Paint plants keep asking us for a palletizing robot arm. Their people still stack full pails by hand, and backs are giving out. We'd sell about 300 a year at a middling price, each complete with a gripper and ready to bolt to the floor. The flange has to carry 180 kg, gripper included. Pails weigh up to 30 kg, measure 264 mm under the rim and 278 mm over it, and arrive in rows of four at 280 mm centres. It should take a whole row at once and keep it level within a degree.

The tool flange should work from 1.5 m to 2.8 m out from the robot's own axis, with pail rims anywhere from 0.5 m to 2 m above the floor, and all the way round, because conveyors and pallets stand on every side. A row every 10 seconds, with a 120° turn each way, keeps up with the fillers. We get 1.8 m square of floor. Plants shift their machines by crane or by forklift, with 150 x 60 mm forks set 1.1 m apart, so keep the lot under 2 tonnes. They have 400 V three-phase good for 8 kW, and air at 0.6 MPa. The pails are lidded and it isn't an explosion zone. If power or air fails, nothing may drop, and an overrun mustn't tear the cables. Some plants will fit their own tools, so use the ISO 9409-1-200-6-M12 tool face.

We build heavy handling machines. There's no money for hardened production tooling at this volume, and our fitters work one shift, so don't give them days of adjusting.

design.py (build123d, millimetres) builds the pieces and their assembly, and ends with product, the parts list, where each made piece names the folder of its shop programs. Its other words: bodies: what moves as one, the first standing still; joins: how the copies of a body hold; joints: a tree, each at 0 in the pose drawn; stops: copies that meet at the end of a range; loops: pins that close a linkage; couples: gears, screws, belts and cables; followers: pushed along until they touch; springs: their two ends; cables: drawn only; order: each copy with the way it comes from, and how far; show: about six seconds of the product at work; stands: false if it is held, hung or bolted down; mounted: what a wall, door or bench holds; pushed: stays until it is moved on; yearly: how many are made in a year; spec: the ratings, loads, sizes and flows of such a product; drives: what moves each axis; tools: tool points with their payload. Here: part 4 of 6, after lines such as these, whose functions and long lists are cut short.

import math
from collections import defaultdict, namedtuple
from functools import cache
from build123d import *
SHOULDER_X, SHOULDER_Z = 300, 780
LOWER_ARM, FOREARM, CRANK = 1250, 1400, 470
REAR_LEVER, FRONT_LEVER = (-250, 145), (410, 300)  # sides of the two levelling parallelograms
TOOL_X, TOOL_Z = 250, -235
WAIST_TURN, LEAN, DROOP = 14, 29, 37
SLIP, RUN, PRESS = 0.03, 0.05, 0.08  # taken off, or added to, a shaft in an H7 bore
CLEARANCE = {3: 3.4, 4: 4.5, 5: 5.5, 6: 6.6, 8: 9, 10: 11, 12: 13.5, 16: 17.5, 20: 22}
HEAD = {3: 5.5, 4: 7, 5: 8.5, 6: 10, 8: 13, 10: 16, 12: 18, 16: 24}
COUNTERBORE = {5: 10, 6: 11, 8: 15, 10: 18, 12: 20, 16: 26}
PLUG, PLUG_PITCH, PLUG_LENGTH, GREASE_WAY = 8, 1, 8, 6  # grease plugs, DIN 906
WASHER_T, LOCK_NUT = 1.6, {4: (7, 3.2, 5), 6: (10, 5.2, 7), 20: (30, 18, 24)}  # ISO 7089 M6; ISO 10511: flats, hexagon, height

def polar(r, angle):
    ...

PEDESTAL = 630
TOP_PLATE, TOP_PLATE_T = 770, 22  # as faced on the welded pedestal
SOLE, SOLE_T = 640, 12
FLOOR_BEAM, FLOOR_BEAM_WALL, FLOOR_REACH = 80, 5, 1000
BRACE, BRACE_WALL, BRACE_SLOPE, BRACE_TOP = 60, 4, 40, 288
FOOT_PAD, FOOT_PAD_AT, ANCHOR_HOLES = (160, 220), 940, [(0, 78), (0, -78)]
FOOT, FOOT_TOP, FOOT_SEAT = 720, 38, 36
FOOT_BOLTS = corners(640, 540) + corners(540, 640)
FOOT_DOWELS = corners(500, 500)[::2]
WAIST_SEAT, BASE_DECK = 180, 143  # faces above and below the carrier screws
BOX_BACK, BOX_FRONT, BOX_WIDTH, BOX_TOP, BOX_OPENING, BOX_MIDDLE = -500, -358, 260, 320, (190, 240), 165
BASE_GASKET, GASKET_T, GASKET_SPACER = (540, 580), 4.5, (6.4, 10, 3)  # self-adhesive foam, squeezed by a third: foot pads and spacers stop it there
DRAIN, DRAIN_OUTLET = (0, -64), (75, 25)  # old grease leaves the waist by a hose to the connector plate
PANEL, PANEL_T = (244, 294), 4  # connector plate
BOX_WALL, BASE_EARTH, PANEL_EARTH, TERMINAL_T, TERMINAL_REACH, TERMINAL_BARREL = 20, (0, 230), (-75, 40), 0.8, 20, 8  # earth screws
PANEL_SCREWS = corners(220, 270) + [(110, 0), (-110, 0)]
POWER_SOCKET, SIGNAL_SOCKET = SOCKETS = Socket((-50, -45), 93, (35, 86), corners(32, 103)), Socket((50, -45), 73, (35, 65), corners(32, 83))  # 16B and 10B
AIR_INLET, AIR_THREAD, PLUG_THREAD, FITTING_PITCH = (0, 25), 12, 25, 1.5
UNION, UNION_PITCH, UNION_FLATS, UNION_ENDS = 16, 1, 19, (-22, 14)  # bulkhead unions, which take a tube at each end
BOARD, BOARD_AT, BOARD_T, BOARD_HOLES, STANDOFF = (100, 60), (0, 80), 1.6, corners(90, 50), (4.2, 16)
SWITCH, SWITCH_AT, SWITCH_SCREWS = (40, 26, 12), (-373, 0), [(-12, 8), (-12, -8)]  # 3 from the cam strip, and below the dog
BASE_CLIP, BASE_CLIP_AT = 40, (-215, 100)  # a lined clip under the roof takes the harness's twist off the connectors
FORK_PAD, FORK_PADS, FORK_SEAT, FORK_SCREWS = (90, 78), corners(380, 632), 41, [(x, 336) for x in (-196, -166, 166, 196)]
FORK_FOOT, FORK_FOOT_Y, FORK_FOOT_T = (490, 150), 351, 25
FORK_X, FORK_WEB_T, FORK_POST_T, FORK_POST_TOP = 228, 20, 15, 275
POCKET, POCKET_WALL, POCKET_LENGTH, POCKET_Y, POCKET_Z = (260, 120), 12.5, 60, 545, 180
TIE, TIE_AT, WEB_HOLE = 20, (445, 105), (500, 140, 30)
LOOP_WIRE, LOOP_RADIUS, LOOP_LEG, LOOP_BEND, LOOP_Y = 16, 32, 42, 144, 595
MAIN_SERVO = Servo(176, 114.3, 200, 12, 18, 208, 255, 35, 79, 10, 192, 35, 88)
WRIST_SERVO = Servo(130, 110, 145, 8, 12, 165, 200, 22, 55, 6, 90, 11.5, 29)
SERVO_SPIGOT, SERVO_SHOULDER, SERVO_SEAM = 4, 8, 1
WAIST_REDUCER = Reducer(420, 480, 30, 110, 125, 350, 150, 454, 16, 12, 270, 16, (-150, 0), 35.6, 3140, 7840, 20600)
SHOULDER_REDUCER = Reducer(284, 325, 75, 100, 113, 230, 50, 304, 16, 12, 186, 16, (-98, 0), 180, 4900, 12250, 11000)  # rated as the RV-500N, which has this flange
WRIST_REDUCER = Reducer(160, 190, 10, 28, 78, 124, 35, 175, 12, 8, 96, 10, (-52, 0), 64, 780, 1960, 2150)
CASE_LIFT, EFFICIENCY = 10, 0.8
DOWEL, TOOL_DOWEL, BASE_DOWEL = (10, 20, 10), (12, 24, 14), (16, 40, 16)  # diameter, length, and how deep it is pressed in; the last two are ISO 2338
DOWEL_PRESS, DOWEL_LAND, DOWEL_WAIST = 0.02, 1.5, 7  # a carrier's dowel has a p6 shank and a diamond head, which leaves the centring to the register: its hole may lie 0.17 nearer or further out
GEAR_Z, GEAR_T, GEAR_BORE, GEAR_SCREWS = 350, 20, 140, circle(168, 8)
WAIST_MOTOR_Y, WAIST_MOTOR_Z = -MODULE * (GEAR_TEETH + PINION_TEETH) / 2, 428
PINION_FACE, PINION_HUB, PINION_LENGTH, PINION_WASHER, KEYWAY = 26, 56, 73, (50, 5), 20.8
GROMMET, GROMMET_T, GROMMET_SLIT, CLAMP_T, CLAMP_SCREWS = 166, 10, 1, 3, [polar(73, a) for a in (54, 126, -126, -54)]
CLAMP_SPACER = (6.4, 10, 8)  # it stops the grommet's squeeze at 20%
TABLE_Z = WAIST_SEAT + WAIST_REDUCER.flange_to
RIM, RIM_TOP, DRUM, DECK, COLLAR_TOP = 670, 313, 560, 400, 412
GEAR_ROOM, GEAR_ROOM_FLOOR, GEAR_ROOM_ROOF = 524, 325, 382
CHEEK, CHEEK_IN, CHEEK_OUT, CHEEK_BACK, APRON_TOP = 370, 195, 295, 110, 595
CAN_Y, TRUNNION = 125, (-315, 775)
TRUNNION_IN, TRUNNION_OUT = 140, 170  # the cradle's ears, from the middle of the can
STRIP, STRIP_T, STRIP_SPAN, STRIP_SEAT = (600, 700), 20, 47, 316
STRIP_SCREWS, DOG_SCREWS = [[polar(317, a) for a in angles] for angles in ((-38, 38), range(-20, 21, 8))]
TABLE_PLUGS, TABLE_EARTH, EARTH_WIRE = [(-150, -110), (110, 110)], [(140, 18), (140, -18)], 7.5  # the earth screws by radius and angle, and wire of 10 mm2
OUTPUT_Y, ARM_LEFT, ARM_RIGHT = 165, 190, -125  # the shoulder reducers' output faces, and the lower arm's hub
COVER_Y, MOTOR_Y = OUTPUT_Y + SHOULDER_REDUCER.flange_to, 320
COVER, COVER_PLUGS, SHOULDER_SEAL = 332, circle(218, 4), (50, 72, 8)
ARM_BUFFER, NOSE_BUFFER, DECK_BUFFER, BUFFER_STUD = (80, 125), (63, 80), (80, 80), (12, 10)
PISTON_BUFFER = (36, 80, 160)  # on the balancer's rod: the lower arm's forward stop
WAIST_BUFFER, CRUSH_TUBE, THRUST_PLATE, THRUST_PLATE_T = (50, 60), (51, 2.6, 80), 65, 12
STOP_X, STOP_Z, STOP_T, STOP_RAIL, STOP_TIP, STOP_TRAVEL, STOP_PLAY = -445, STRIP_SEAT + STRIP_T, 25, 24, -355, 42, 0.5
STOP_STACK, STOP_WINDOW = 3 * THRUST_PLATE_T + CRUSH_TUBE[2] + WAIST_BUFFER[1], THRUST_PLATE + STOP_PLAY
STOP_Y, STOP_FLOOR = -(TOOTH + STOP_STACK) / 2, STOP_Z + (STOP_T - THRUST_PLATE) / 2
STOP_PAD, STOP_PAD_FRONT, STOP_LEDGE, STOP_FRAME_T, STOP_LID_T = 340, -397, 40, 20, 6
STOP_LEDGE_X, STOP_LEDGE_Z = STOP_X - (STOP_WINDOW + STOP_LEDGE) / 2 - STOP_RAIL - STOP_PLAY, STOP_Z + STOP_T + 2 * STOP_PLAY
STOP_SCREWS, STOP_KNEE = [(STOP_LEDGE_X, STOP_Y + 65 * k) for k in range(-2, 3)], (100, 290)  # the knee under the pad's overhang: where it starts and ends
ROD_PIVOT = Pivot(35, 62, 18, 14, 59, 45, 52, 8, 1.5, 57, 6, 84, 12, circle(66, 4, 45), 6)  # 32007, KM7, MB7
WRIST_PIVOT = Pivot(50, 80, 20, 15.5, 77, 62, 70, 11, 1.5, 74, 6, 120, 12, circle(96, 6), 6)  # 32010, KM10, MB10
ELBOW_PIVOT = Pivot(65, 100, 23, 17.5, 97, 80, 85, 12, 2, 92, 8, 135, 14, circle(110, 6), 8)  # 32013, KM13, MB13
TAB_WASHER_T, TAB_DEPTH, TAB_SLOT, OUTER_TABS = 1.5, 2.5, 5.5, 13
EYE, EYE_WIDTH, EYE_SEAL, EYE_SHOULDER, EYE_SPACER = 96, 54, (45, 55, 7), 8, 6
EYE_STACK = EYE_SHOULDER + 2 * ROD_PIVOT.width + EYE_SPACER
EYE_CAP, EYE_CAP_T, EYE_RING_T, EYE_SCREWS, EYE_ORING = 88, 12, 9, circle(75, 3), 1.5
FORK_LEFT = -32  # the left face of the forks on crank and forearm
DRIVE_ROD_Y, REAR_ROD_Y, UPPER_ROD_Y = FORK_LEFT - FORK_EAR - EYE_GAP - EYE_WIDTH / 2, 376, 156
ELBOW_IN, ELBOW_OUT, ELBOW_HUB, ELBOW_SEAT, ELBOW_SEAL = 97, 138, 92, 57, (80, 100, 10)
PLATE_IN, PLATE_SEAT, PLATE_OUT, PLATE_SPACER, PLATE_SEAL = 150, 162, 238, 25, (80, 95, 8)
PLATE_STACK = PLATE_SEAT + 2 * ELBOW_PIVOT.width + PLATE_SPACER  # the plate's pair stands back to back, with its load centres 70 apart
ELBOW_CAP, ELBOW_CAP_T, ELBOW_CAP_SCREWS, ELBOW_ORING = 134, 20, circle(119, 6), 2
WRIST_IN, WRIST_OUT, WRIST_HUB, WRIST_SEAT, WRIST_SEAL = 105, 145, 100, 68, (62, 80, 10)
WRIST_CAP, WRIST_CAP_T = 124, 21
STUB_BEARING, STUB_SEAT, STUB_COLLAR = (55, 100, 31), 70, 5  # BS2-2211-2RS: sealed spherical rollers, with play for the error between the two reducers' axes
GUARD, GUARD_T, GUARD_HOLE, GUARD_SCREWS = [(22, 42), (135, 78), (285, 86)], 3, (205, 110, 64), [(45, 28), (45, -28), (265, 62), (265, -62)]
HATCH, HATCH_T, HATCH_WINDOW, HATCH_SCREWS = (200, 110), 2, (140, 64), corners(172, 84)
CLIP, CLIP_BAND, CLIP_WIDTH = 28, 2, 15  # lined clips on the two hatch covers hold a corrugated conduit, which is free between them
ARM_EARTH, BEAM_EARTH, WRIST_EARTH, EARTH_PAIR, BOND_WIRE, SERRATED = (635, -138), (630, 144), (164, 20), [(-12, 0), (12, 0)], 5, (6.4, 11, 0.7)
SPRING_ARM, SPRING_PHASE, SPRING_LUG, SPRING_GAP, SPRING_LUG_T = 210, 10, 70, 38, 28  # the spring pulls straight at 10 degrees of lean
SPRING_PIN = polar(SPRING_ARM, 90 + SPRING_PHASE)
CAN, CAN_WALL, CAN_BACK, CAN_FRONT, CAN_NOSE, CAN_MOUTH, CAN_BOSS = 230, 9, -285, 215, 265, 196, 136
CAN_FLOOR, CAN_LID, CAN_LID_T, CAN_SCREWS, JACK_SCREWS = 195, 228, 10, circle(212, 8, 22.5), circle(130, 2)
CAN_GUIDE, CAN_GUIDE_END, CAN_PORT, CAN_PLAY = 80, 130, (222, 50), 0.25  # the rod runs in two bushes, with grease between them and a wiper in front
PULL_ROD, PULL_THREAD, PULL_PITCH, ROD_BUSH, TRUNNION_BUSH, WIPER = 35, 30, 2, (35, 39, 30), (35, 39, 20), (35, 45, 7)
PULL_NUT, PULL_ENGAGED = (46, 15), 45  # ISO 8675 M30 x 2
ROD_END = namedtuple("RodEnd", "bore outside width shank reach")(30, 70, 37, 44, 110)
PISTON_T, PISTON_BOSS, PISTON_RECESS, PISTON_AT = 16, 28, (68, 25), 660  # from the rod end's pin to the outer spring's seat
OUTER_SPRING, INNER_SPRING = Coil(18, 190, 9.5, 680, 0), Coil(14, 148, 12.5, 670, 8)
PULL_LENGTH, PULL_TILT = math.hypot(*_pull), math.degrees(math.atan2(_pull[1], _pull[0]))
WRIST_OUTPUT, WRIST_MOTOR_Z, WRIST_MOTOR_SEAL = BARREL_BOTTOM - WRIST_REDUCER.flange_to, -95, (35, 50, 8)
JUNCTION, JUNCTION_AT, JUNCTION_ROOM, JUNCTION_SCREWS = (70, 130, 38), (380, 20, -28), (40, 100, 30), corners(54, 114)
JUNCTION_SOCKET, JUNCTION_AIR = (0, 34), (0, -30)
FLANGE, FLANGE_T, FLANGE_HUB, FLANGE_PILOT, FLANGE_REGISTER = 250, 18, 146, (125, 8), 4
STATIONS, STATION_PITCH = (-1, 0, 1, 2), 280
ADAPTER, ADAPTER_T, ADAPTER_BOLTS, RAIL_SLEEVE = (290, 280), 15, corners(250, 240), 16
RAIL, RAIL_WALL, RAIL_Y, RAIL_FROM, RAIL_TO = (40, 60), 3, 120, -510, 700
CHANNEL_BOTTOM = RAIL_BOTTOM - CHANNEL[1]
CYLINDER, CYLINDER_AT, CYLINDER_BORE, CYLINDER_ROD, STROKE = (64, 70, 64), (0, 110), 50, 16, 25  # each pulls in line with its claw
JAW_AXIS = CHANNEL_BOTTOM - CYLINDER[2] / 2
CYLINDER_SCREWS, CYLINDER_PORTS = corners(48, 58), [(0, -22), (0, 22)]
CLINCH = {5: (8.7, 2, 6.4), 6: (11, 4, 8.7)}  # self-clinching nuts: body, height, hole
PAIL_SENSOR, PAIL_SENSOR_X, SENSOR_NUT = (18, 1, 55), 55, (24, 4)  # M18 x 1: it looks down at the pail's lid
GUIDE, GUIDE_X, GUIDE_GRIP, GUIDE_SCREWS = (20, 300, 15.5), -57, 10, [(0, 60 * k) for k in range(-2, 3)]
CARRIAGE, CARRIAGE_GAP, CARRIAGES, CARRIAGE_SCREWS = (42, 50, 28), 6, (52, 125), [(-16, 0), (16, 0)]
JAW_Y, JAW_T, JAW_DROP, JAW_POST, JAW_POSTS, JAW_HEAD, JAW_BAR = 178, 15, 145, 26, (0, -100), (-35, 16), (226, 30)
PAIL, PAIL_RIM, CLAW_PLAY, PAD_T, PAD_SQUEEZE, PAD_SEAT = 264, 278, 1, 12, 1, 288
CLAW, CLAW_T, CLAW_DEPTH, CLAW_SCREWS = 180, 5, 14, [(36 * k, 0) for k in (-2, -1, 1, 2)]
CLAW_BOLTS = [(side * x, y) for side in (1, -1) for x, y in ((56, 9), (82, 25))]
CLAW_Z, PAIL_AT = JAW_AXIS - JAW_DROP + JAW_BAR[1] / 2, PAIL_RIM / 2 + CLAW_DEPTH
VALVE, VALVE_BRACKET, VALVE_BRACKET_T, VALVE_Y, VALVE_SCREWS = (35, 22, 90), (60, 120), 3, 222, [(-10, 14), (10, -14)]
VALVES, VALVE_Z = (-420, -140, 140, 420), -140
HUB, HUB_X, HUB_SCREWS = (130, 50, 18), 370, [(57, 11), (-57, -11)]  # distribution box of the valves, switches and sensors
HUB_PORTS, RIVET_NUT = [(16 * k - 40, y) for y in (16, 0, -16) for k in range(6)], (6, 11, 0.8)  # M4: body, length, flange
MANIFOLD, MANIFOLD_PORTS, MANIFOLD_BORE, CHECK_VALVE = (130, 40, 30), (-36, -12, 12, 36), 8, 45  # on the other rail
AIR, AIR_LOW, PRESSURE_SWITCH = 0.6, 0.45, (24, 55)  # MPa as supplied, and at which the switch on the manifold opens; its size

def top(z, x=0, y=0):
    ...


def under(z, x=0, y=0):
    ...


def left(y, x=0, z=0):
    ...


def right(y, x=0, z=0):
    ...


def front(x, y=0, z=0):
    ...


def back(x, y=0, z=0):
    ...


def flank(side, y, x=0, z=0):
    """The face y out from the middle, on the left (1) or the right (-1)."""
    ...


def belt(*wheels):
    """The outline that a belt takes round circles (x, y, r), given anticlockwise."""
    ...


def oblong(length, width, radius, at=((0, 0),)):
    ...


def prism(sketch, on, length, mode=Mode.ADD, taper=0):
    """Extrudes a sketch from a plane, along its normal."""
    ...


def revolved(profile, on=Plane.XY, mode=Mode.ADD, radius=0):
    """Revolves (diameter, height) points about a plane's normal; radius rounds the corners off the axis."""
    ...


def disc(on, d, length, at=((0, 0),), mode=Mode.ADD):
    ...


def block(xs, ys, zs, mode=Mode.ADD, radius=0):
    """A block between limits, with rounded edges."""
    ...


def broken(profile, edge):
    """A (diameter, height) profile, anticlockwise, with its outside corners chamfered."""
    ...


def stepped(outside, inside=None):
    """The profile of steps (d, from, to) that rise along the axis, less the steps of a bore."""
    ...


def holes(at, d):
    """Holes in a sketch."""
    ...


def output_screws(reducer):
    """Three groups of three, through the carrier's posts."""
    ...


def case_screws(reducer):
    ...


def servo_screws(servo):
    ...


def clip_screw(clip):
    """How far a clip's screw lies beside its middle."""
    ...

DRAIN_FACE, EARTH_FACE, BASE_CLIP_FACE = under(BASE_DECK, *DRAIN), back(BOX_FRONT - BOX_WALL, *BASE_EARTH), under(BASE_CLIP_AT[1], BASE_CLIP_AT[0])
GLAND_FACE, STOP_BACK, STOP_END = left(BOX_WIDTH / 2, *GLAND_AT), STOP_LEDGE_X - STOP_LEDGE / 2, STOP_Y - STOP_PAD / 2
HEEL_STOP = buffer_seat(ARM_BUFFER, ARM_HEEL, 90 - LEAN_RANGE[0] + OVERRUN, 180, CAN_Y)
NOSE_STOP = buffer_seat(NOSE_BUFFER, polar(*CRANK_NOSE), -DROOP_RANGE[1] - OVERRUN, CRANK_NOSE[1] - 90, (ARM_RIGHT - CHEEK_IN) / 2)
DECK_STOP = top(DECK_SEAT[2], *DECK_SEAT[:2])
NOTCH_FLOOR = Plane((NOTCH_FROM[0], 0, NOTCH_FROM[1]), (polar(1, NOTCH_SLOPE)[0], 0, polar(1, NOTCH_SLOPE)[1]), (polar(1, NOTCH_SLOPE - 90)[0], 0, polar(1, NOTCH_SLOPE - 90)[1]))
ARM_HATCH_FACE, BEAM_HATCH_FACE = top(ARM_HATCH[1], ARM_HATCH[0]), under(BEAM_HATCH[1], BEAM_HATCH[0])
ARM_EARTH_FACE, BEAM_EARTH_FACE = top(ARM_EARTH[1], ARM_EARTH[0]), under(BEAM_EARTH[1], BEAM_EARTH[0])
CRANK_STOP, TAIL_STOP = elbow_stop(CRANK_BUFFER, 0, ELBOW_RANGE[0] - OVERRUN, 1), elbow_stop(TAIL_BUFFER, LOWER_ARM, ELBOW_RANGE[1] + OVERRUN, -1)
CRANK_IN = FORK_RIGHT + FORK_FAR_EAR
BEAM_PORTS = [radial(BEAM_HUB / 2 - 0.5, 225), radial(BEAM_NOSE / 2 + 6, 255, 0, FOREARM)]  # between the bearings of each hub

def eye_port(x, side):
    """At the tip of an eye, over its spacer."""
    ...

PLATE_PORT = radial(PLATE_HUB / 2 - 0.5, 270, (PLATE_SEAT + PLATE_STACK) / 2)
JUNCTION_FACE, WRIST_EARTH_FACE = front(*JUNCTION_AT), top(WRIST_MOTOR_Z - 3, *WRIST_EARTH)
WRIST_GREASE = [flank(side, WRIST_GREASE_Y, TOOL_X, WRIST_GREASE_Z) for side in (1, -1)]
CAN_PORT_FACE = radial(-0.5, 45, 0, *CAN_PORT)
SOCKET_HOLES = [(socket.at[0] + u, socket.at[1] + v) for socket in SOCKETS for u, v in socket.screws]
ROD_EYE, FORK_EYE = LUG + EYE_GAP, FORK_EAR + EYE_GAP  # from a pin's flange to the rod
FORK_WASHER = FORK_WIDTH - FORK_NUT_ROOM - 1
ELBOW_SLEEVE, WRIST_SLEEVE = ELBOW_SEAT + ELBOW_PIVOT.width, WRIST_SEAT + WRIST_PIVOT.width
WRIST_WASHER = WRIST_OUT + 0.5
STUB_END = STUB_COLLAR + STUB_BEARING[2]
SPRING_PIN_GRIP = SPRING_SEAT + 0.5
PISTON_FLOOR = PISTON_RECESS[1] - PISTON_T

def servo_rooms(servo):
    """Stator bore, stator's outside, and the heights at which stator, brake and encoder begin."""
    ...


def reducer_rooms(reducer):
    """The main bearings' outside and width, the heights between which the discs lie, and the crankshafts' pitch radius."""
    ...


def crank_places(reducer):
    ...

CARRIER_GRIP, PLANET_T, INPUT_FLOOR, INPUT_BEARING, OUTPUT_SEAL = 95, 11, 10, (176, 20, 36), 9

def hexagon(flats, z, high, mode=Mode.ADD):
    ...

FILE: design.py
def make_clinch_nut(d):
    body, high, hole = CLINCH[d]
    with BuildPart() as nut:
        revolved(stepped([(hole, -0.9, 0), (body, 0, high)], [(d, -0.9, high)]))
    return nut.part


def make_gland():
    with BuildPart() as gland:
        hexagon(15, 0, 3.5)
        revolved([(0, -8), (12, -8), (12, 5.5), (16.7, 5.5), (16.7, 16), (15.9, 17.1), (12, 22), (0, 22)])
        disc(top(-8), 6.5, 30, mode=Mode.SUBTRACT)
    return gland.part


def make_ring_terminal():
    """The wire leaves along y."""
    with BuildPart() as terminal:
        prism(belt((0, 0, 6), (0, TERMINAL_REACH - 3, 2.5)), top(0), TERMINAL_T)
        disc(left(10, 0, TERMINAL_BARREL / 2 + 0.2), TERMINAL_BARREL, TERMINAL_REACH - 10)
        disc(top(0), 6.4, TERMINAL_T, mode=Mode.SUBTRACT)
    return terminal.part


def make_cable_clip(d):
    """The lines pass along x."""
    middle = d / 2 + CLIP_BAND
    with BuildPart() as clip:
        block((-CLIP_WIDTH / 2, CLIP_WIDTH / 2), (-4, clip_screw(d) + 7), (0, CLIP_BAND))
        disc(front(-CLIP_WIDTH / 2, 0, middle + 0.2), 2 * middle, CLIP_WIDTH)
        disc(front(-CLIP_WIDTH / 2, 0, middle + 0.2), d, CLIP_WIDTH, mode=Mode.SUBTRACT)
        disc(top(0), CLEARANCE[6], CLIP_BAND, [(0, clip_screw(d))], Mode.SUBTRACT)
    return clip.part


def make_grease_plug():
    with BuildPart() as plug:
        disc(top(0), PLUG, -PLUG_LENGTH)
        hexagon(4, -4, 4, Mode.SUBTRACT)
    return plug.part


def make_dowel(size):
    with BuildPart() as pin:
        revolved(broken(stepped([(size[0], 0, size[1])]), 0.1 * size[0]))
    return pin.part


def make_diamond_dowel():
    """The head bears on two lands, which look along y. It is pressed in with x pointing at the reducer's axis."""
    d, length, shank = DOWEL
    half = [(DOWEL_LAND / 2, -d / 2), (DOWEL_WAIST / 2, 0), (DOWEL_LAND / 2, d / 2)]
    with BuildPart() as pin:
        revolved([(0, 0), (d - 2, 0), (d + DOWEL_PRESS, 1), (d + DOWEL_PRESS, shank), (d - SLIP, shank), (d - SLIP, length - 2), (d - 2, length), (0, length)])
        with BuildSketch(top(shank)):
            Circle(d)
            Polygon(*half, *[(-x, -y) for x, y in half], align=None, mode=Mode.SUBTRACT)
        extrude(amount=length - shank, mode=Mode.SUBTRACT)
    return pin.part


def make_buffer(d, length, studs=1):
    """Polyurethane between two steel plates."""
    stud, reach = BUFFER_STUD
    with BuildPart() as buffer:
        revolved(broken(stepped([(stud, -reach, 0), (d, 0, 5), (d - 2, 5, length - 5), (d, length - 5, length), (stud, length, length + reach)][:3 + studs]), 0.5))
    return buffer.part


def make_rod_end_housing():
    """z along the pull rod, from the pin."""
    with BuildPart() as housing:
        disc(right(ROD_END.width / 2 - 6), ROD_END.outside, ROD_END.width - 12)
        revolved([(0, -ROD_END.reach), (ROD_END.shank, -ROD_END.reach), (ROD_END.shank - 4, -48), (ROD_END.width - 14, -26), (0, -26)])
        disc(top(-ROD_END.reach), PULL_THREAD, PULL_ENGAGED + 5, mode=Mode.SUBTRACT)
        Sphere(25.03, mode=Mode.SUBTRACT)
    return housing.part


def make_rod_end_ball():
    with BuildPart() as ball:
        Sphere(25)
        Box(60, 60, ROD_END.width, mode=Mode.INTERSECT)
        Cylinder(ROD_END.bore / 2, 60, mode=Mode.SUBTRACT)
    return ball.part


def make_connector_socket(size):
    with BuildPart() as socket:
        prism(oblong(43, size.length + 20, 5), top(0), 4)
        prism(oblong(43, size.length, 5), top(4), 24)
        prism(oblong(size.cutout[0] - 1, size.cutout[1] - 8, 3), top(0), -20)
        disc(top(0), CLEARANCE[4], 4, size.screws, Mode.SUBTRACT)
    return socket.part


HOOD_GLAND = 22


def make_connector_hood(size):
    """The plug of a floor cable. The socket's levers latch it, which are left out"""
    with BuildPart() as hood:
        prism(oblong(41, size.length - 2, 8), top(28), 60, taper=3)
        disc(right(-size.length / 2 - HOOD_GLAND, 0, 60), 32, -30)
    return hood.part


def make_air_fitting(length=30):
    with BuildPart() as fitting:
        hexagon(17, 0, 8)
        revolved(broken(stepped([(AIR_THREAD, -12, 0), (16, 0, length)]), 0.8))
        disc(top(-12), 7, length + 12, mode=Mode.SUBTRACT)
    return fitting.part


def make_bulkhead_union():
    inner, outer = UNION_ENDS
    with BuildPart() as union:
        hexagon(UNION_FLATS, 0, 6)
        revolved(broken(stepped([(UNION - 2, inner, inner + 4), (UNION, inner + 4, outer - 4), (UNION - 2, outer - 4, outer)]), 0.5))
        disc(top(inner), 7, outer - inner, mode=Mode.SUBTRACT)
    return union.part


def make_blanking_plug():
    with BuildPart() as plug:
        revolved(broken(stepped([(7.05, -18, 0), (10, 0, 14)]), 0.8))
    return plug.part


WRIST_PLUG, DUST_CAP, DUST_CAP_AT, DUST_CAP_TILT = 100, (44, 16), (0, -76, 12), 35


def make_wrist_plug():
    with BuildPart() as plug:
        revolved(broken(stepped([(PLUG_THREAD, -12, 0), (40, 0, 6), (33, 6, 16), (42, 16, 38), (35, 38, 72), (39, 72, 88), (30, 88, WRIST_PLUG)]), 1.2))
    return plug.part


def make_dust_cap():
    """Shuts the wrist's socket when no gripper is plugged in, and hangs on its wire rope meanwhile."""
    d, high = DUST_CAP
    with BuildPart() as cap:
        revolved(broken(stepped([(d, 0, high)], [(d - 5, 0, high - 3), (0, high - 3, high)]), 1))
    return cap.part


def make_switch():
    with BuildPart() as switch:
        prism(oblong(*SWITCH[:2], 3), top(0), SWITCH[2])
        disc(top(0), CLEARANCE[3], SWITCH[2], SWITCH_SCREWS, Mode.SUBTRACT)
        disc(top(SWITCH[2]), HEAD[3] + 1, -3, SWITCH_SCREWS, Mode.SUBTRACT)
    return switch.part


# ---- Bought: cylinders, guides, valves and their distribution box. A cylinder pushes along y
ROD_TIP, ROD_THREAD, CARRIAGE_THREAD = JAW_Y - CYLINDER_AT[1], 16, 7


def make_cylinder_body():
    wide, long, high = CYLINDER
    with BuildPart() as cylinder:
        prism(oblong(wide, high, 3), left(-long / 2), long)
        disc(left(12 - long / 2), CYLINDER_BORE, STROKE + 14, mode=Mode.SUBTRACT)
        disc(left(0), CYLINDER_ROD + 0.06, long, mode=Mode.SUBTRACT)
        disc(top(high / 2), CLEARANCE[6], -high, CYLINDER_SCREWS, Mode.SUBTRACT)
        disc(top(-high / 2), 12, -14, CYLINDER_PORTS)
    return cylinder.part


def make_cylinder_rod():
    """Drawn at the outer end of its stroke."""
    piston = 12 - CYLINDER[1] / 2 + STROKE
    with BuildPart() as slide:
        disc(left(piston), CYLINDER_BORE - 0.06, 14)
        disc(left(piston), CYLINDER_ROD, ROD_TIP - piston)
        disc(left(ROD_TIP), 10, -ROD_THREAD, mode=Mode.SUBTRACT)
    return slide.part


def guide_section(play=0):
    """The rail, with a ball track along each side."""
    width, _, high = GUIDE
    with BuildSketch() as sketch:
        Rectangle(width + 2 * play, high + play, align=(Align.CENTER, Align.MIN))
        holes([(side * width / 2, high - 5) for side in (1, -1)], 5 - 2 * play)
    return sketch.sketch


def make_guide_rail():
    with BuildPart() as rail:
        prism(guide_section(), right(GUIDE[1] / 2), GUIDE[1])
        disc(top(0), CLEARANCE[5], GUIDE_GRIP, GUIDE_SCREWS, Mode.SUBTRACT)
        disc(top(GUIDE_GRIP), COUNTERBORE[5], GUIDE[2], GUIDE_SCREWS, Mode.SUBTRACT)
    return rail.part


def make_carriage():
    width, length, high = CARRIAGE
    with BuildPart() as carriage:
        prism(oblong(width, length, 2), top(CARRIAGE_GAP), high - CARRIAGE_GAP)
        prism(guide_section(SLIP), right(length / 2), length, Mode.SUBTRACT)
        disc(top(high), 5, -CARRIAGE_THREAD, CARRIAGE_SCREWS, Mode.SUBTRACT)
    return carriage.part


VALVE_PORTS = [[(x, z) for x in (-9, 9)] for z in (4.5, 17.5)]  # a Y fitting on each outlet, for the near and the far cylinder


def make_valve():
    wide, thick, long = VALVE
    with BuildPart() as valve:
        prism(oblong(wide, long, 2), top(0), thick)
        disc(right(long / 2), 12, -14, sum(VALVE_PORTS, []))
        disc(top(thick, 0, -30), 12, 12)
        disc(top(0), CLEARANCE[4], thick, VALVE_SCREWS, Mode.SUBTRACT)
    return valve.part


def make_pail_sensor():
    """It looks along -z."""
    d, _, length = PAIL_SENSOR
    with BuildPart() as sensor:
        revolved(broken(stepped([(d, -length / 2, length / 2 - 10), (12, length / 2 - 10, length / 2)]), 0.8))
    return sensor.part


def make_pressure_switch():
    flats, length = PRESSURE_SWITCH
    with BuildPart() as switch:
        hexagon(flats, 0, 12)
        revolved(broken(stepped([(AIR_THREAD, -10, 0), (flats - 1, 0, length - 12), (12, length - 12, length)]), 0.8))
    return switch.part


def make_distribution_box():
    with BuildPart() as box:
        prism(oblong(*HUB[:2], 6), top(0), HUB[2])
        disc(top(HUB[2]), 10, 8, HUB_PORTS)
        disc(top(0), CLEARANCE[4], HUB[2], HUB_SCREWS, Mode.SUBTRACT)
    return box.part


# ---- Where the links stand. The robot faces -y
def side_view(point):
    return Pos(point[0], 0, point[1])


FLIP = Rot(180, 0, 0)
ON_FLOOR = Rot(0, 0, WAIST_TURN - 90)
ON_BASE, ON_TABLE = Pos(0, 0, PEDESTAL) * ON_FLOOR, Pos(0, 0, PEDESTAL) * Rot(0, 0, -90)
ON_SHOULDER = ON_TABLE * Pos(SHOULDER_X, 0, SHOULDER_Z)
ON_PLATE = ON_SHOULDER * side_view(polar(LOWER_ARM, 90 - LEAN))
ON_WRIST = ON_PLATE * side_view(polar(FOREARM, -DROOP))
LEANING, DROOPING = Rot(0, LEAN - 90, 0), Rot(0, DROOP, 0)
ON_ARM, ON_CRANK, ON_BEAM = ON_SHOULDER * LEANING, ON_SHOULDER * DROOPING, ON_PLATE * DROOPING
ON_DRIVE_ROD = ON_SHOULDER * side_view(polar(CRANK, 180 - DROOP)) * Pos(0, DRIVE_ROD_Y) * LEANING
ON_REAR_ROD = ON_SHOULDER * side_view(REAR_LEVER) * Pos(0, REAR_ROD_Y) * LEANING
ON_UPPER_ROD = ON_PLATE * side_view(FRONT_LEVER) * Pos(0, UPPER_ROD_Y) * DROOPING
ON_CAN = ON_TABLE * side_view(TRUNNION) * Pos(0, CAN_Y) * Rot(0, -PULL_TILT, 0)
ON_TOOL = ON_WRIST * Pos(TOOL_X, 0, TOOL_Z)

places, bodies, joins = defaultdict(list), defaultdict(list, frame=[]), []


def seat(frame, plane):
    return frame * plane.location


def up(z):
    return Pos(0, 0, z)


def spot(frame, point=(0, 0, 0)):
    return [round(v, 3) for v in (frame * Pos(*point)).position]


def way(frame, direction=(0, 0, 1)):
    return [round(v, 6) for v in ((frame * Pos(*direction)).position - frame.position).normalized()]


def copies(name, body, on, at=((0, 0),)):
    """Places copies of a piece, and gives their names."""
    first = len(places[name])
    places[name] += [on * Pos(x, y) for x, y in at]
    names = [f"{name}-{k + 1}" for k in range(first, len(places[name]))]
    bodies[body] += names
    return names


def put(names, on, travel, direction=(0, 0, 1)):
    return {"put": names, "from": way(on, direction), "travel": travel}


def fit(name, body, on, travel=60, at=((0, 0),), direction=(0, 0, 1), into=(), by="press"):
    """One step of the assembly: copies come along direction, and are joined to the copies into."""
    names = copies(name, body, on, at)
    joins.extend([copy, other, by] for copy in names for other in into)
    return put(names, on, travel, direction)


def first(name, body, on):
    return {"put": copies(name, body, on)}


def last(name):
    return f"{name}-{len(places[name])}"


def screws(d, length, body, on, at=((0, 0),), kind="Screw"):
    return fit(f"{kind} M{d}x{length}", body, on, length + d + 5, at)


def dowels(name, size, body, on, at, into, travel=40):
    return fit(name, body, on * up(-size[2]), travel, at, into=[into])


def singly(step):
    return [step | {"put": [copy]} for copy in step["put"]]


def built(name, steps, on, travel, direction=(0, 0, 1)):
    """A group that is built on the bench, and then put in."""
    return [{"group": name, "steps": steps}, put([f"@{name}"], on, travel, direction)]


# ---- Pedestal and fork brackets: arc-welded, then painted
def pedestal_steps():
    steps = [first("Sole", "frame", ON_FLOOR), fit("Column", "frame", seat(ON_FLOOR, Plane.ZX), direction=(1, 0, 0), into=["Sole-1"], by="weld")]
    for angle in (45, 135, 225, 315):
        on = ON_FLOOR * Rot(0, 0, angle)
        steps += [fit("Floor beam", "frame", on * up(SOLE_T + FLOOR_BEAM / 2), into=["Sole-1", "Column-1"], by="weld"),
                  fit("Knee plate", "frame", on * up(SOLE_T + FLOOR_BEAM), direction=(1, 0, 1), into=["Column-1", last("Floor beam")], by="weld"),
                  fit("Foot pad", "frame", on * Pos(FOOT_PAD_AT, 0), 200, direction=(1, 0, 0), into=[last("Floor beam")], by="weld"),
                  fit("Brace", "frame", on * Pos(BRACE_TOP, 0, PEDESTAL - TOP_PLATE_T) * Rot(0, BRACE_SLOPE, 0), 150, into=[last("Floor beam")], by="weld")]
    return steps + [fit("Top plate", "frame", ON_FLOOR * up(PEDESTAL - TOP_PLATE_T), into=["Column-1", *[f"Brace-{k}" for k in (1, 2, 3, 4)]], by="weld")]

def fork_bracket_steps(name, on):
    steps, webs = [first("Fork foot", "frame", on * up(FORK_SEAT))], []
    for x in (FORK_X, -FORK_X):
        steps.append(fit("Fork web", "frame", seat(on, front(x - FORK_WEB_T / 2)), direction=(0, 1, 0), into=[last("Fork foot")], by="weld"))
        webs.append(last("Fork web"))
        steps.append(fit("Fork pocket", "frame", on * Pos(x, POCKET_Y, POCKET_Z + POCKET[1] / 2), into=webs[-1:], by="weld"))
        steps.append(fit("Fork post", "frame", seat(on, right(POCKET_Y - POCKET[0] / 2, x)), 240, direction=(0, 1, 0), into=[last("Fork foot"), webs[-1], last("Fork pocket")], by="weld"))
        steps.append(fit("Lifting loop", "frame", seat(on, front(x, LOOP_Y, POCKET_Z + POCKET[1])), direction=(0, 1, 0), into=[last("Fork pocket")], by="weld"))
    steps.append(fit("Fork tie", "frame", on * Pos(0, *TIE_AT), 120, direction=(0, 1, -0.3), into=webs, by="weld"))
    return [*built(name, steps, on, 250, (0, 1, 0)), screws(16, 50, "frame", on * up(FORK_SEAT + FORK_FOOT_T), FORK_SCREWS)]


# ---- Drives
def reducer_parts(size, reducer, case, on_case, carrier, on_carrier):
    _, width, low, high, _ = reducer_rooms(reducer)
    seal = copies(f"{size} reducer output seal", case, on_case * up(CASE_LIFT + 0.8 + OUTPUT_SEAL) * FLIP)
    housing = copies(f"{size} reducer case", case, on_case)
    joins.append([*seal, *housing, "press"])
    return [*housing, *seal, *copies(f"{size} reducer O-ring", case, on_case), *copies(f"{size} reducer carrier", carrier, on_carrier),
            *[c for z in (low - width, high) for c in copies(f"{size} reducer main bearing", carrier, on_carrier * up(z))],
            *[c for z in (low, (low + high) / 2 + 0.5) for c in copies(f"{size} reducer disc", carrier, on_carrier * up(z))],
            *copies(f"{size} reducer crankshaft", carrier, on_carrier, crank_places(reducer))]


def servo_parts(size, servo, body, rotor, on):
    return [*[c for part in ("housing", "stator", "brake", "encoder") for c in copies(f"{size} motor {part}", body, on)],
            *[c for z in (8, servo_rooms(servo)[3] + 36) for c in copies(f"{size} motor bearing", body, on * up(z))], *copies(f"{size} motor rotor", rotor, on)]


def motor_steps(size, servo, reducer, body, rotor, on, travel):
    """A motor goes in with its reducer's input gear on the shaft."""
    return built(rotor, [{"put": servo_parts(size, servo, body, rotor, on)}, fit(f"{reducer} reducer input", rotor, on, 100, direction=(0, 0, -1)),
                         screws(servo.screw, {12: 35, 8: 25}[servo.screw], rotor, on * up(-servo.reach - 2 - INPUT_FLOOR) * FLIP)], on, travel)


ON_WAIST_MOTOR = ON_TABLE * Pos(0, WAIST_MOTOR_Y, WAIST_MOTOR_Z) * Rot(0, 0, 90)
ON_WRIST_MOTOR = ON_WRIST * Pos(TOOL_X, 0, WRIST_MOTOR_Z) * Rot(0, 0, 180)
ON_SHOULDER_MOTOR = {side: seat(ON_SHOULDER, flank(side, MOTOR_Y)) * Rot(0, 0, 90 - 90 * side) for side in (1, -1)}
ON_PANEL = seat(ON_BASE, back(BOX_BACK - GASKET_SPACER[2], 0, BOX_MIDDLE))
ON_JUNCTION, ON_STOP, ON_GLAND = seat(ON_WRIST, JUNCTION_FACE), ON_BASE * Pos(STOP_X, STOP_Y, STOP_Z), seat(ON_BASE, GLAND_FACE)
ON_DUST_CAP = ON_JUNCTION * up(JUNCTION[2]) * Pos(*DUST_CAP_AT) * Rot(DUST_CAP_TILT, 0, 0)
ON_TABLE_EARTH = [ON_TABLE * Pos(*polar(r, angle), DECK) * Rot(0, 0, turn) for (r, angle), turn in zip(TABLE_EARTH, (108, 60))]
ON_ARM_EARTH, ON_BEAM_EARTH = [[on * Pos(x, y) * Rot(0, 0, math.copysign(90, -x)) for x, y in EARTH_PAIR] for on in (seat(ON_ARM, ARM_EARTH_FACE), seat(ON_BEAM, BEAM_EARTH_FACE))]
ON_WRIST_EARTH = seat(ON_WRIST, WRIST_EARTH_FACE) * Rot(0, 0, 180)


def earth_steps(body, frames, travel):
    stack = (("Serrated washer", 0), ("Ring terminal", SERRATED[2]), ("Button screw M6x10", SERRATED[2] + TERMINAL_T))
    return [fit(name, body, on * up(z), travel) for on in frames for name, z in stack]


def clip_steps(name, d, body, on):
    return [fit(name, body, on, 180), fit("Button screw M6x12", body, on * up(CLIP_BAND), 180, [(0, clip_screw(d))])]


def cable_clamp_steps():
    on = ON_TABLE * up(COLLAR_TOP)
    ring, path = on * up(CLAMP_SPACER[2]), [[0, 0, 30], [30 * v for v in way(on, (1, 0, 0))], [0, 0, 600]]
    return [{"put": copies("Cable grommet", "turntable", on), "path": path}, fit("Clamp spacer", "turntable", on, 600, CLAMP_SCREWS),
            {"put": copies("Clamp ring", "turntable", ring), "path": path}, fit("Screw M6x25", "turntable", ring * up(CLAMP_T), 600, CLAMP_SCREWS)]


def hatch_steps(body, on):
    inside = on * FLIP
    cover = [first("Hatch cover", body, on), fit("Cable clip", body, inside, 40), screws(6, 12, body, on * up(HATCH_T), [(0, -clip_screw(CLIP))], "Button screw"),
             fit("Lock nut M6", body, inside * up(CLIP_BAND), 40, [(0, clip_screw(CLIP))])]
    return [*built(f"{body} hatch", cover, on, 60), screws(6, 10, body, on * up(HATCH_T), HATCH_SCREWS, "Button screw")]


def waist_steps():
    output, gear, strip, rim = ON_TABLE * up(WAIST_SEAT), ON_TABLE * up(GEAR_Z), ON_TABLE * up(STRIP_SEAT), seat(ON_TABLE, under(TABLE_Z + 3))
    drive = [{"put": reducer_parts("Waist", WAIST_REDUCER, "turntable", output, "frame", ON_BASE * up(WAIST_SEAT)) + copies("Waist reducer input", "centre gear", output)},
             fit("Centre gear", "centre gear", gear), screws(8, 35, "centre gear", gear * up(GEAR_T), GEAR_SCREWS)]
    base = [first("Base", "frame", ON_BASE), fit("Cable tube", "frame", ON_BASE * up(WAIST_SEAT), into=["Base-1"]),
            dowels("Dowel", DOWEL, "frame", ON_BASE * up(WAIST_SEAT), [WAIST_REDUCER.dowel], "Base-1"), *clip_steps("Harness clip", BASE_CLIP, "frame", seat(ON_BASE, BASE_CLIP_FACE)),
            fit("Air fitting", "frame", seat(ON_BASE, DRAIN_FACE), 170), *fork_bracket_steps("left fork bracket", ON_BASE), *fork_bracket_steps("right fork bracket", ON_BASE * Rot(0, 0, 180))]
    waist = [first("Turntable", "turntable", ON_TABLE), fit("Tube seal", "turntable", ON_TABLE * up(GEAR_ROOM_ROOF), 130, direction=(0, 0, -1), into=["Turntable-1"]),
             fit("Cam strip", "turntable", strip, 120, direction=(1, 0, 0)), screws(12, 35, "turntable", rim, STRIP_SCREWS),
             fit("Stop dog", "turntable", strip * up(STRIP_T), 120, direction=(1, 0, 0)), screws(12, 65, "turntable", rim, DOG_SCREWS),
             *built("waist drive", drive, ON_TABLE, 130, (0, 0, -1)),
             screws(12, 100, "turntable", output * up(WAIST_REDUCER.flange_from) * FLIP, case_screws(WAIST_REDUCER)),
             *built("base", base, ON_TABLE, 260, (0, 0, -1)), fit("Screw M16x65", "frame", seat(ON_BASE, under(BASE_DECK)), 220, output_screws(WAIST_REDUCER))]
    pinion = ON_WAIST_MOTOR * up(-SERVO_SHOULDER - PINION_LENGTH)
    motor = [{"put": servo_parts("Main", MAIN_SERVO, "turntable", "waist rotor", ON_WAIST_MOTOR)},
             fit("Waist input seal", "turntable", ON_WAIST_MOTOR * up(-SERVO_SPIGOT), 90, direction=(0, 0, -1), into=[last("Main motor housing")]),
             fit("Pinion", "waist rotor", pinion, 90, direction=(0, 0, -1)),
             fit("Pinion washer", "waist rotor", pinion * FLIP), screws(12, 30, "waist rotor", pinion * FLIP * up(PINION_WASHER[1]))]
    return [fit("Base gasket", "frame", ON_BASE, into=["Top plate-1"], by="glue"), dowels("Base dowel", BASE_DOWEL, "frame", ON_BASE, FOOT_DOWELS, "Top plate-1"),
            *built("waist", waist, ON_TABLE, 100), *singly(fit("Washer M20", "frame", ON_BASE * up(FOOT_SEAT), 20, FOOT_BOLTS)),
            *singly(screws(20, 90, "frame", ON_BASE * up(FOOT_SEAT + 3), FOOT_BOLTS, "Bolt")),
            *singly(fit("Lock nut M20", "frame", ON_BASE * up(-TOP_PLATE_T) * FLIP, 32, FOOT_BOLTS)), *built("waist motor", motor, ON_TABLE, 130),
            screws(12, 35, "turntable", ON_WAIST_MOTOR * up(MAIN_SERVO.flange), servo_screws(MAIN_SERVO)),
            *cable_clamp_steps(), *earth_steps("turntable", ON_TABLE_EARTH, 600),
            fit("Grease plug", "turntable", ON_TABLE * up(DECK), 20, TABLE_PLUGS), fit("Arm buffer", "turntable", seat(ON_TABLE, HEEL_STOP), 200),
            fit("Nose buffer", "turntable", seat(ON_TABLE, NOSE_STOP), 20), fit("Deck buffer", "turntable", seat(ON_TABLE, DECK_STOP), 300)]


ON_EARTH = [seat(ON_BASE, EARTH_FACE) * Rot(0, 0, 180), ON_PANEL * Pos(*PANEL_EARTH) * FLIP]


def connector_box_steps():
    face, mouth = ON_PANEL * up(PANEL_T), seat(ON_BASE, back(BOX_BACK, 0, BOX_MIDDLE))
    board = face * Pos(*BOARD_AT, -STANDOFF[1]) * FLIP
    switch = seat(ON_BASE, top(BOX_TOP, *SWITCH_AT))
    panel = [first("Connector plate", "frame", ON_PANEL), fit("Standoff", "frame", face * Pos(*BOARD_AT) * FLIP, 30, BOARD_HOLES, (0, 0, -1), ["Connector plate-1"]),
             fit("Battery board", "frame", board, 30), screws(3, 6, "frame", board * up(BOARD_T), BOARD_HOLES), fit("Connector socket", "frame", face, 50, [POWER_SOCKET.at]),
             fit("Signal socket", "frame", face, 50, [SIGNAL_SOCKET.at]), fit("Screw M4x8", "frame", face * up(4), 40, SOCKET_HOLES),
             fit("Connector hood", "frame", face, 30, [POWER_SOCKET.at]), fit("Signal hood", "frame", face, 30, [SIGNAL_SOCKET.at]),
             fit("Bulkhead union", "frame", face, 30, [AIR_INLET, DRAIN_OUTLET]),
             fit("Blanking plug", "frame", face * up(UNION_ENDS[1]), 30, [DRAIN_OUTLET], into=[last("Bulkhead union")], by="press"),
             fit("Fitting nut", "frame", ON_PANEL * FLIP, 30, [(x, -y) for x, y in (AIR_INLET, DRAIN_OUTLET)]),
             screws(6, 16, "frame", face, [PANEL_EARTH], "Button screw"), fit("Serrated washer", "frame", ON_EARTH[1], 30),
             fit("Ring terminal", "frame", ON_EARTH[1] * up(SERRATED[2]), 30), fit("Lock nut M6", "frame", ON_EARTH[1] * up(SERRATED[2] + TERMINAL_T), 30)]
    return [*earth_steps("frame", ON_EARTH[:1], 160), fit("Gasket", "frame", mouth),
            fit("Gasket spacer", "frame", mouth, 20, PANEL_SCREWS), *built("connector plate", panel, ON_PANEL, 80), screws(6, 16, "frame", face, PANEL_SCREWS, "Button screw"),
            fit("Zone switch", "frame", switch), screws(3, 16, "frame", switch * up(SWITCH[2] - 3), SWITCH_SCREWS), fit("Gland", "frame", ON_GLAND, 30)]


def waist_stop_steps():
    """The crush tube is arc-welded between two thrust plates. Slide and pocket are greased."""
    start, frame = seat(ON_STOP, left(-STOP_STACK / 2, 0, STOP_T / 2)), ON_BASE * up(STOP_LEDGE_Z)
    middle = start * up(THRUST_PLATE_T + CRUSH_TUBE[2])
    stack = [first("Thrust plate", "stop slide", start),
             fit("Crush tube", "stop slide", start * up(THRUST_PLATE_T) * Rot(0, -90, 0), direction=(1, 0, 0), into=["Thrust plate-1"], by="weld"),
             fit("Thrust plate", "stop slide", middle, into=["Crush tube-1"], by="weld"), fit("Waist buffer", "stop slide", middle * up(THRUST_PLATE_T)),
             fit("Thrust plate", "stop slide", middle * up(THRUST_PLATE_T + WAIST_BUFFER[1]))]
    return [fit("Stop slide", "stop slide", ON_STOP, 40), *built("waist buffer", stack, ON_STOP, 60), fit("Stop frame", "frame", frame, 30),
            fit("Stop lid", "frame", frame * up(STOP_FRAME_T), 20), screws(16, 50, "frame", frame * up(STOP_FRAME_T + STOP_LID_T), STOP_SCREWS)]


def shoulder_steps():
    stub = seat(ON_CRANK, left(CRANK_IN))
    hatch, guard = seat(ON_ARM, ARM_HATCH_FACE), seat(ON_ARM, NOTCH_FLOOR)
    arms = [first("Crank", "crank", ON_CRANK), fit("Crank stub", "crank", stub, into=["Crank-1"]),
            put(copies("Stub bearing inner ring", "crank", stub * up(STUB_COLLAR)) + copies("Stub bearing outer ring", "lower arm", stub * up(STUB_COLLAR)), stub, 50),
            fit("Stub circlip", "crank", stub * up(STUB_END), 20),
            fit("Lower arm", "lower arm", ON_ARM, 120, direction=(0, 1, 0), into=["Stub bearing outer ring-1"], by="glue"),
            dowels("Dowel", DOWEL, "lower arm", seat(ON_ARM, left(OUTPUT_Y)), [SHOULDER_REDUCER.dowel], "Lower arm-1"),
            dowels("Dowel", DOWEL, "crank", seat(ON_CRANK, right(-OUTPUT_Y)), [SHOULDER_REDUCER.dowel], "Crank-1")]
    joins.append(["Stub bearing inner ring-1", "Crank stub-1", "press"])
    steps = built("arms", arms, ON_SHOULDER, 450)
    for side, link, on_link, rotor in ((1, "lower arm", ON_ARM, "shoulder rotor"), (-1, "crank", ON_CRANK, "crank rotor")):
        carrier, motor, cover = seat(on_link, flank(side, OUTPUT_Y)), ON_SHOULDER_MOTOR[side], seat(ON_SHOULDER, flank(side, COVER_Y))
        rim, pad = CHEEK_OUT - COVER_Y, MOTOR_Y - COVER_Y
        steps += [put(reducer_parts("Shoulder", SHOULDER_REDUCER, "turntable", cover * up(OUTPUT_Y - COVER_Y), link, carrier), cover, 150),
                  screws(16, 120, link, carrier * up(CARRIER_GRIP), output_screws(SHOULDER_REDUCER)), fit("Motor cover", "turntable", cover, 70),
                  screws(12, 65, "turntable", cover * up(rim - 12.5), case_screws(SHOULDER_REDUCER)),
                  fit("Shoulder input seal", "turntable", cover * up(pad - 12 - SHOULDER_SEAL[2]), 40, into=[last("Motor cover")]),
                  fit("Grease plug", "turntable", cover * up(rim + 5), 20, COVER_PLUGS), *motor_steps("Main", MAIN_SERVO, "Shoulder", "turntable", rotor, motor, 130),
                  screws(12, 35, "turntable", motor * up(MAIN_SERVO.flange), servo_screws(MAIN_SERVO))]
    return steps + [fit("Cable guard", "lower arm", guard, 300, direction=(1, 0, 1)), fit("Washer M6", "lower arm", guard * up(GUARD_T), 10, GUARD_SCREWS),
                    screws(6, 12, "lower arm", guard * up(GUARD_T + WASHER_T), GUARD_SCREWS, "Button screw"),
                    *earth_steps("lower arm", ON_ARM_EARTH, 200), *hatch_steps("lower arm", hatch),
                    fit("Crank buffer", "lower arm", seat(ON_ARM, CRANK_STOP), 30), fit("Tail buffer", "lower arm", seat(ON_ARM, TAIL_STOP), 30)]


ON_PULL = seat(ON_CAN, front(PULL_LENGTH))
ON_SPRING_PIN = seat(ON_ARM, left(CAN_Y + SPRING_GAP / 2 + SPRING_LUG_T, *SPRING_PIN))


def balancer_steps():
    """The springs are drawn at their fitted length. In the shop a press closes the lid on them. At 10 degrees of lean two M12 screws in the lid
    push the piston on until the rod end can be pinned, and are then taken out"""
    lid, backward = seat(ON_CAN, back(CAN_BACK)), (0, 0, -1)
    pull = [first("Pull rod", "pull rod", ON_PULL), fit("Piston", "pull rod", ON_PULL * up(-PISTON_AT), direction=backward),
            *[fit("Pull rod nut", "pull rod", ON_PULL * up(PISTON_FLOOR - PISTON_AT - k * PULL_NUT[1]) * FLIP, 50) for k in (0, 1)],
            fit("Piston buffer", "balancer", seat(ON_CAN, front(CAN_GUIDE_END - PISTON_BUFFER[2])), 420), fit("Inner spring", "balancer", ON_PULL * up(INNER_SPRING.seat - PISTON_AT), 640),
            fit("Balancer spring", "balancer", ON_PULL * up(-PISTON_AT), 640)]
    joins.append(["Piston buffer-1", "Balancer can-1", "glue"])
    can = [first("Balancer can", "balancer", ON_CAN), fit("Rod bush", "balancer", seat(ON_CAN, front(CAN_NOSE - WIPER[2] - 3 - ROD_BUSH[2])), 70, into=["Balancer can-1"]),
           fit("Rod bush", "balancer", seat(ON_CAN, back(CAN_GUIDE_END + ROD_BUSH[2])), 460, into=["Balancer can-1"]),
           fit("Wiper", "balancer", seat(ON_CAN, back(CAN_NOSE)), 20, direction=backward, into=["Balancer can-1"]), fit("Grease plug", "balancer", seat(ON_CAN, CAN_PORT_FACE), 20),
           *[fit("Trunnion bush", "balancer", seat(ON_CAN, flank(side, CAN_BOSS - TRUNNION_BUSH[2])), 40, into=["Balancer can-1"]) for side in (1, -1)],
           *built("pull rod", pull, ON_PULL, 700, backward), fit("Pull rod nut", "pull rod", ON_PULL * up(-ROD_END.reach - PULL_NUT[1]), 80),
           put(copies("Rod end", "pull rod", ON_PULL * Rot(0, 0, 90)) + copies("Rod end ball", "lower arm", ON_SPRING_PIN * up(-SPRING_LUG_T - SPRING_GAP / 2)), ON_PULL, 70),
           fit("Can lid", "balancer", lid), screws(6, 25, "balancer", lid * up(CAN_LID_T), CAN_SCREWS)]
    steps = built("balancer", can, ON_TABLE, 300, (-1, 0, 3))
    for side in (1, -1):
        on = seat(ON_TABLE, (left if side > 0 else right)(CAN_Y + side * TRUNNION_OUT, *TRUNNION))
        steps += [fit("Trunnion", "turntable", on, 70), flange_screws(ROD_PIVOT, "turntable", on), fit("Grease plug", "turntable", on * up(ROD_PIVOT.flange_t), 20)]
    return steps + [fit("Spring pin", "lower arm", ON_SPRING_PIN, 125),
                    fit("Pin circlip", "lower arm", ON_SPRING_PIN * up(-SPRING_PIN_GRIP) * FLIP, 20)]


# ---- Pivots
def flange_screws(pivot, body, on):
    return screws(pivot.screw, {6: 16, 8: 20}[pivot.screw], body, on * up(pivot.flange_t - pivot.screw - 0.5), pivot.screws)


def bearing(size, pivot, inner, outer, on, turned_in=False, travel=60):
    """A tapered roller bearing that stands on a frame, with its cone's large face outward or turned in. Its cup is pressed into the link outer."""
    at = on * up(pivot.width) * FLIP if turned_in else on
    rings = copies(f"{size} bearing cone", inner, at) + copies(f"{size} bearing cup", outer, at)
    joins.append([rings[1], f"{outer.capitalize()}-1", "press"])
    return put(rings, on, travel)


def lock_nut(size, body, on):
    return [fit(f"{size} tab washer", body, on, 30), fit(f"{size} nut", body, on * up(TAB_WASHER_T), 30)]


def eye_seal(body, mouth, link):
    return fit("Eye seal", body, mouth * up(EYE_SHOULDER - 0.5 - EYE_WIDTH) * FLIP, 20, into=[link])


def eye_bearings(inner, body, mouth):
    floor = mouth * up(EYE_SHOULDER - EYE_WIDTH)
    return [bearing("Eye", ROD_PIVOT, inner, body, floor, True, 70), fit("Eye spacer", body, floor * up(ROD_PIVOT.width), 50),
            bearing("Eye", ROD_PIVOT, inner, body, floor * up(ROD_PIVOT.width + EYE_SPACER), travel=45)]


def eye_cover(name, body, mouth, thick):
    return [fit("Eye O-ring", body, mouth * up(-0.6), 20), fit(name, body, mouth, 25), screws(5, {EYE_CAP_T: 16, EYE_RING_T: 12}[thick], body, mouth * up(thick - 5.5), EYE_SCREWS)]


def levelling_rod_steps(name, body, on, length, ends, direction):
    """ends: for each eye its cap's side, the body that carries its pin, and the pin's seat. The cups are pressed in on the bench."""
    mouths = [seat(on, flank(side, EYE_WIDTH / 2, x)) for x, (side, _, _) in zip((0, length), ends)]
    plugs = [fit("Grease plug", body, seat(on, eye_port(x, side)), 20) for x, (side, _, _) in zip((0, length), ends)]
    eyes = [step for mouth, (_, lug, _) in zip(mouths, ends) for step in (eye_seal(body, mouth, f"{name}-1"), *eye_bearings(lug, body, mouth))]
    steps = built(body, [first(name, body, on), *eyes, *plugs], on, 200, direction)
    for mouth, (_, lug, pin) in zip(mouths, ends):
        steps += [fit("Rod pin", lug, pin, 140), flange_screws(ROD_PIVOT, lug, pin),
                  *lock_nut("Eye", lug, pin * up(-ROD_EYE - EYE_STACK) * FLIP), *eye_cover("Eye cap", body, mouth, EYE_CAP_T)]
    return steps


def drive_rod_steps():
    bench, pins = [first("Drive rod", "drive rod", ON_DRIVE_ROD)], []
    for x, fork, on_fork in ((0, "crank", ON_CRANK), (LOWER_ARM, "forearm", ON_BEAM)):
        mouth, pin = seat(ON_DRIVE_ROD, right(-EYE_WIDTH / 2, x)), seat(on_fork, left(FORK_LEFT, -CRANK))
        bench += [eye_seal("drive rod", mouth, "Drive rod-1"), *eye_bearings(fork, "drive rod", mouth), *eye_cover("Eye ring", "drive rod", mouth, EYE_RING_T),
                  fit("Eye seal", "drive rod", mouth * up(EYE_RING_T - EYE_SEAL[2] - 0.8), 20, into=[last("Eye ring")]),
                  fit("Grease plug", "drive rod", seat(ON_DRIVE_ROD, eye_port(x, -1)), 20)]
        pins += [fit("Fork pin", fork, pin, 145), flange_screws(ROD_PIVOT, fork, pin), fit("Fork bush", fork, pin * up(-FORK_EYE - EYE_STACK) * FLIP, 70),
                 *lock_nut("Eye", fork, pin * up(-FORK_WASHER) * FLIP)]
    return built("drive rod", bench, ON_CRANK, 200, (-1, 0, 0)) + pins


def elbow_steps():
    beam, hatch = [first("Forearm", "forearm", ON_BEAM)], seat(ON_BEAM, BEAM_HATCH_FACE)
    for side in (1, -1):
        for size, pivot, inner, x, floor in (("Elbow", ELBOW_PIVOT, "lower arm", 0, ELBOW_SEAT), ("Wrist", WRIST_PIVOT, "wrist", FOREARM, WRIST_SEAT)):
            on = seat(ON_BEAM, flank(side, floor, x))
            beam += [bearing(size, pivot, inner, "forearm", on), fit(f"{size} seal", "forearm", on * up(pivot.width + 1), 30, into=["Forearm-1"])]
        if side > 0:
            beam.append(fit("Forearm spacer", "lower arm", seat(ON_BEAM, right(ELBOW_SEAT)), 170))
    beam += [*[fit("Grease plug", "forearm", seat(ON_BEAM, port), 20) for port in BEAM_PORTS],
             *earth_steps("forearm", ON_BEAM_EARTH, 140), *hatch_steps("forearm", hatch)]
    shaft, floor, mouth = seat(ON_ARM, right(-ELBOW_OUT, LOWER_ARM)), seat(ON_PLATE, left(PLATE_SEAT)), seat(ON_PLATE, left(PLATE_OUT))
    plate = [first("Elbow plate", "elbow plate", ON_PLATE), fit("Plate seal", "elbow plate", seat(ON_PLATE, right(PLATE_IN + 1 + PLATE_SEAL[2])), 30, into=["Elbow plate-1"]),
             bearing("Elbow", ELBOW_PIVOT, "lower arm", "elbow plate", floor, True, 110), fit("Plate spacer", "elbow plate", floor * up(ELBOW_PIVOT.width), 90),
             fit("Cone spacer", "lower arm", floor * up(ELBOW_PIVOT.width), 90), bearing("Elbow", ELBOW_PIVOT, "lower arm", "elbow plate", floor * up(ELBOW_PIVOT.width + PLATE_SPACER)),
             fit("Grease plug", "elbow plate", seat(ON_PLATE, PLATE_PORT), 20)]
    return [*built("forearm", beam, ON_ARM, 300, (1, 0, 0)), fit("Elbow shaft", "lower arm", shaft, 410), flange_screws(ELBOW_PIVOT, "lower arm", shaft),
            fit("Elbow sleeve", "lower arm", seat(ON_PLATE, left(ELBOW_SLEEVE)), 190), *built("elbow plate", plate, floor, 130),
            *lock_nut("Elbow", "lower arm", shaft * up(-ELBOW_OUT - PLATE_STACK) * FLIP), fit("Elbow O-ring", "elbow plate", mouth * up(-0.8), 30),
            fit("Elbow cap", "elbow plate", mouth, 40), screws(6, 25, "elbow plate", mouth * up(ELBOW_CAP_T - 6.5), ELBOW_CAP_SCREWS)]


def wrist_steps():
    output, lid, recess = ON_WRIST * Pos(TOOL_X, 0, WRIST_OUTPUT), ON_JUNCTION * up(JUNCTION[2]), seat(ON_TOOL, under(FLANGE_PILOT[1]))
    flange = [first("Tool flange", "tool", ON_TOOL), dowels("Dowel", DOWEL, "tool", output, [WRIST_REDUCER.dowel], "Tool flange-1"), fit("Grease plug", "tool", recess, 20)]
    wrist = [first("Wrist housing", "wrist", ON_WRIST), fit("Wrist input seal", "wrist", ON_WRIST_MOTOR * up(-10 - WRIST_MOTOR_SEAL[2]), 140, into=["Wrist housing-1"]),
             put(reducer_parts("Wrist", WRIST_REDUCER, "wrist", output, "tool", output), output, 110, (0, 0, -1)),
             screws(8, 35, "wrist", output * up(WRIST_REDUCER.flange_from) * FLIP, case_screws(WRIST_REDUCER)), *built("tool flange", flange, ON_TOOL, 40, (0, 0, -1)),
             screws(10, 30, "tool", recess * up(-10.5), output_screws(WRIST_REDUCER)),
             *earth_steps("wrist", [ON_WRIST_EARTH], 200), *motor_steps("Wrist", WRIST_SERVO, "Wrist", "wrist", "wrist rotor", ON_WRIST_MOTOR, 480),
             screws(8, 25, "wrist", ON_WRIST_MOTOR * up(WRIST_SERVO.flange), servo_screws(WRIST_SERVO)), fit("Junction box", "wrist", ON_JUNCTION),
             screws(5, 35, "wrist", lid * up(-12), JUNCTION_SCREWS), fit("Wrist plug", "wrist", lid, 30, [JUNCTION_SOCKET]), fit("Bulkhead union", "wrist", lid, 30, [JUNCTION_AIR]),
             fit("Dust cap", "wrist", ON_DUST_CAP, 30), *[fit("Grease plug", "wrist", seat(ON_WRIST, port), 30) for port in WRIST_GREASE]]
    shaft, cap = seat(ON_WRIST, right(-WRIST_OUT)), seat(ON_WRIST, left(WRIST_OUT))
    return [*built("wrist", wrist, ON_WRIST, 250, (1, 0, 0)), fit("Wrist shaft", "wrist", shaft, 330), flange_screws(WRIST_PIVOT, "wrist", shaft),
            fit("Wrist sleeve", "wrist", seat(ON_WRIST, left(WRIST_SLEEVE)), 90), *lock_nut("Wrist", "wrist", seat(ON_WRIST, left(WRIST_WASHER))),
            fit("Wrist cap", "wrist", cap, 40), screws(6, 25, "wrist", cap * up(WRIST_CAP_T - 6.5), WRIST_PIVOT.screws)]


# ---- Gripper: a TIG-welded aluminium frame, and two sliding jaws with steel claws for each pail
STATION_SIDES = [ON_TOOL * Pos(k * STATION_PITCH, 0) * Rot(0, 0, turn) for k in STATIONS for turn in (0, 180)]
ON_CYLINDER = [on * Pos(*CYLINDER_AT, JAW_AXIS) for on in STATION_SIDES]

ON_VALVE = [seat(ON_TOOL, left(VALVE_Y, x, VALVE_Z)) for x in VALVES]
ON_HUB, ON_MANIFOLD = [ON_TOOL * Pos(HUB_X, y, RIVET_NUT[2] - ADAPTER_T + z) for y, z in ((RAIL_Y, 0), (-RAIL_Y, MANIFOLD[2] / 2))]
ON_CHECK_VALVE, ON_OUTLET = seat(ON_MANIFOLD, front(MANIFOLD[0] / 2)), [seat(ON_MANIFOLD, left(MANIFOLD[1] / 2, x)) for x in MANIFOLD_PORTS]
ON_PRESSURE_SWITCH, ON_SENSOR = seat(ON_MANIFOLD, back(-MANIFOLD[0] / 2)), [on * Pos(PAIL_SENSOR_X, 0, CHANNEL_BOTTOM) for on in STATION_SIDES[::2]]


def claw_steps(jaw, station):
    on, down = station * Pos(0, JAW_Y, CLAW_Z - PAD_T / 2) * Rot(0, 0, 180), (0, 0, -1)
    claw = [first("Claw back", jaw, on), fit("Claw pad", jaw, on, direction=(0, 1, 0), into=[last("Claw back")], by="glue"), fit("Upper claw", jaw, on * up(PAD_T)),
            fit("Claw", jaw, on * up(-CLAW_T), direction=down), screws(5, 25, jaw, on * up(-CLAW_T) * FLIP, [(x, -y) for x, y in CLAW_BOLTS])]
    return [*built(f"claws of {jaw}", claw, on, 60, down), screws(5, 25, jaw, seat(station, left(JAW_Y + JAW_T, 0, CLAW_Z)), CLAW_SCREWS)]
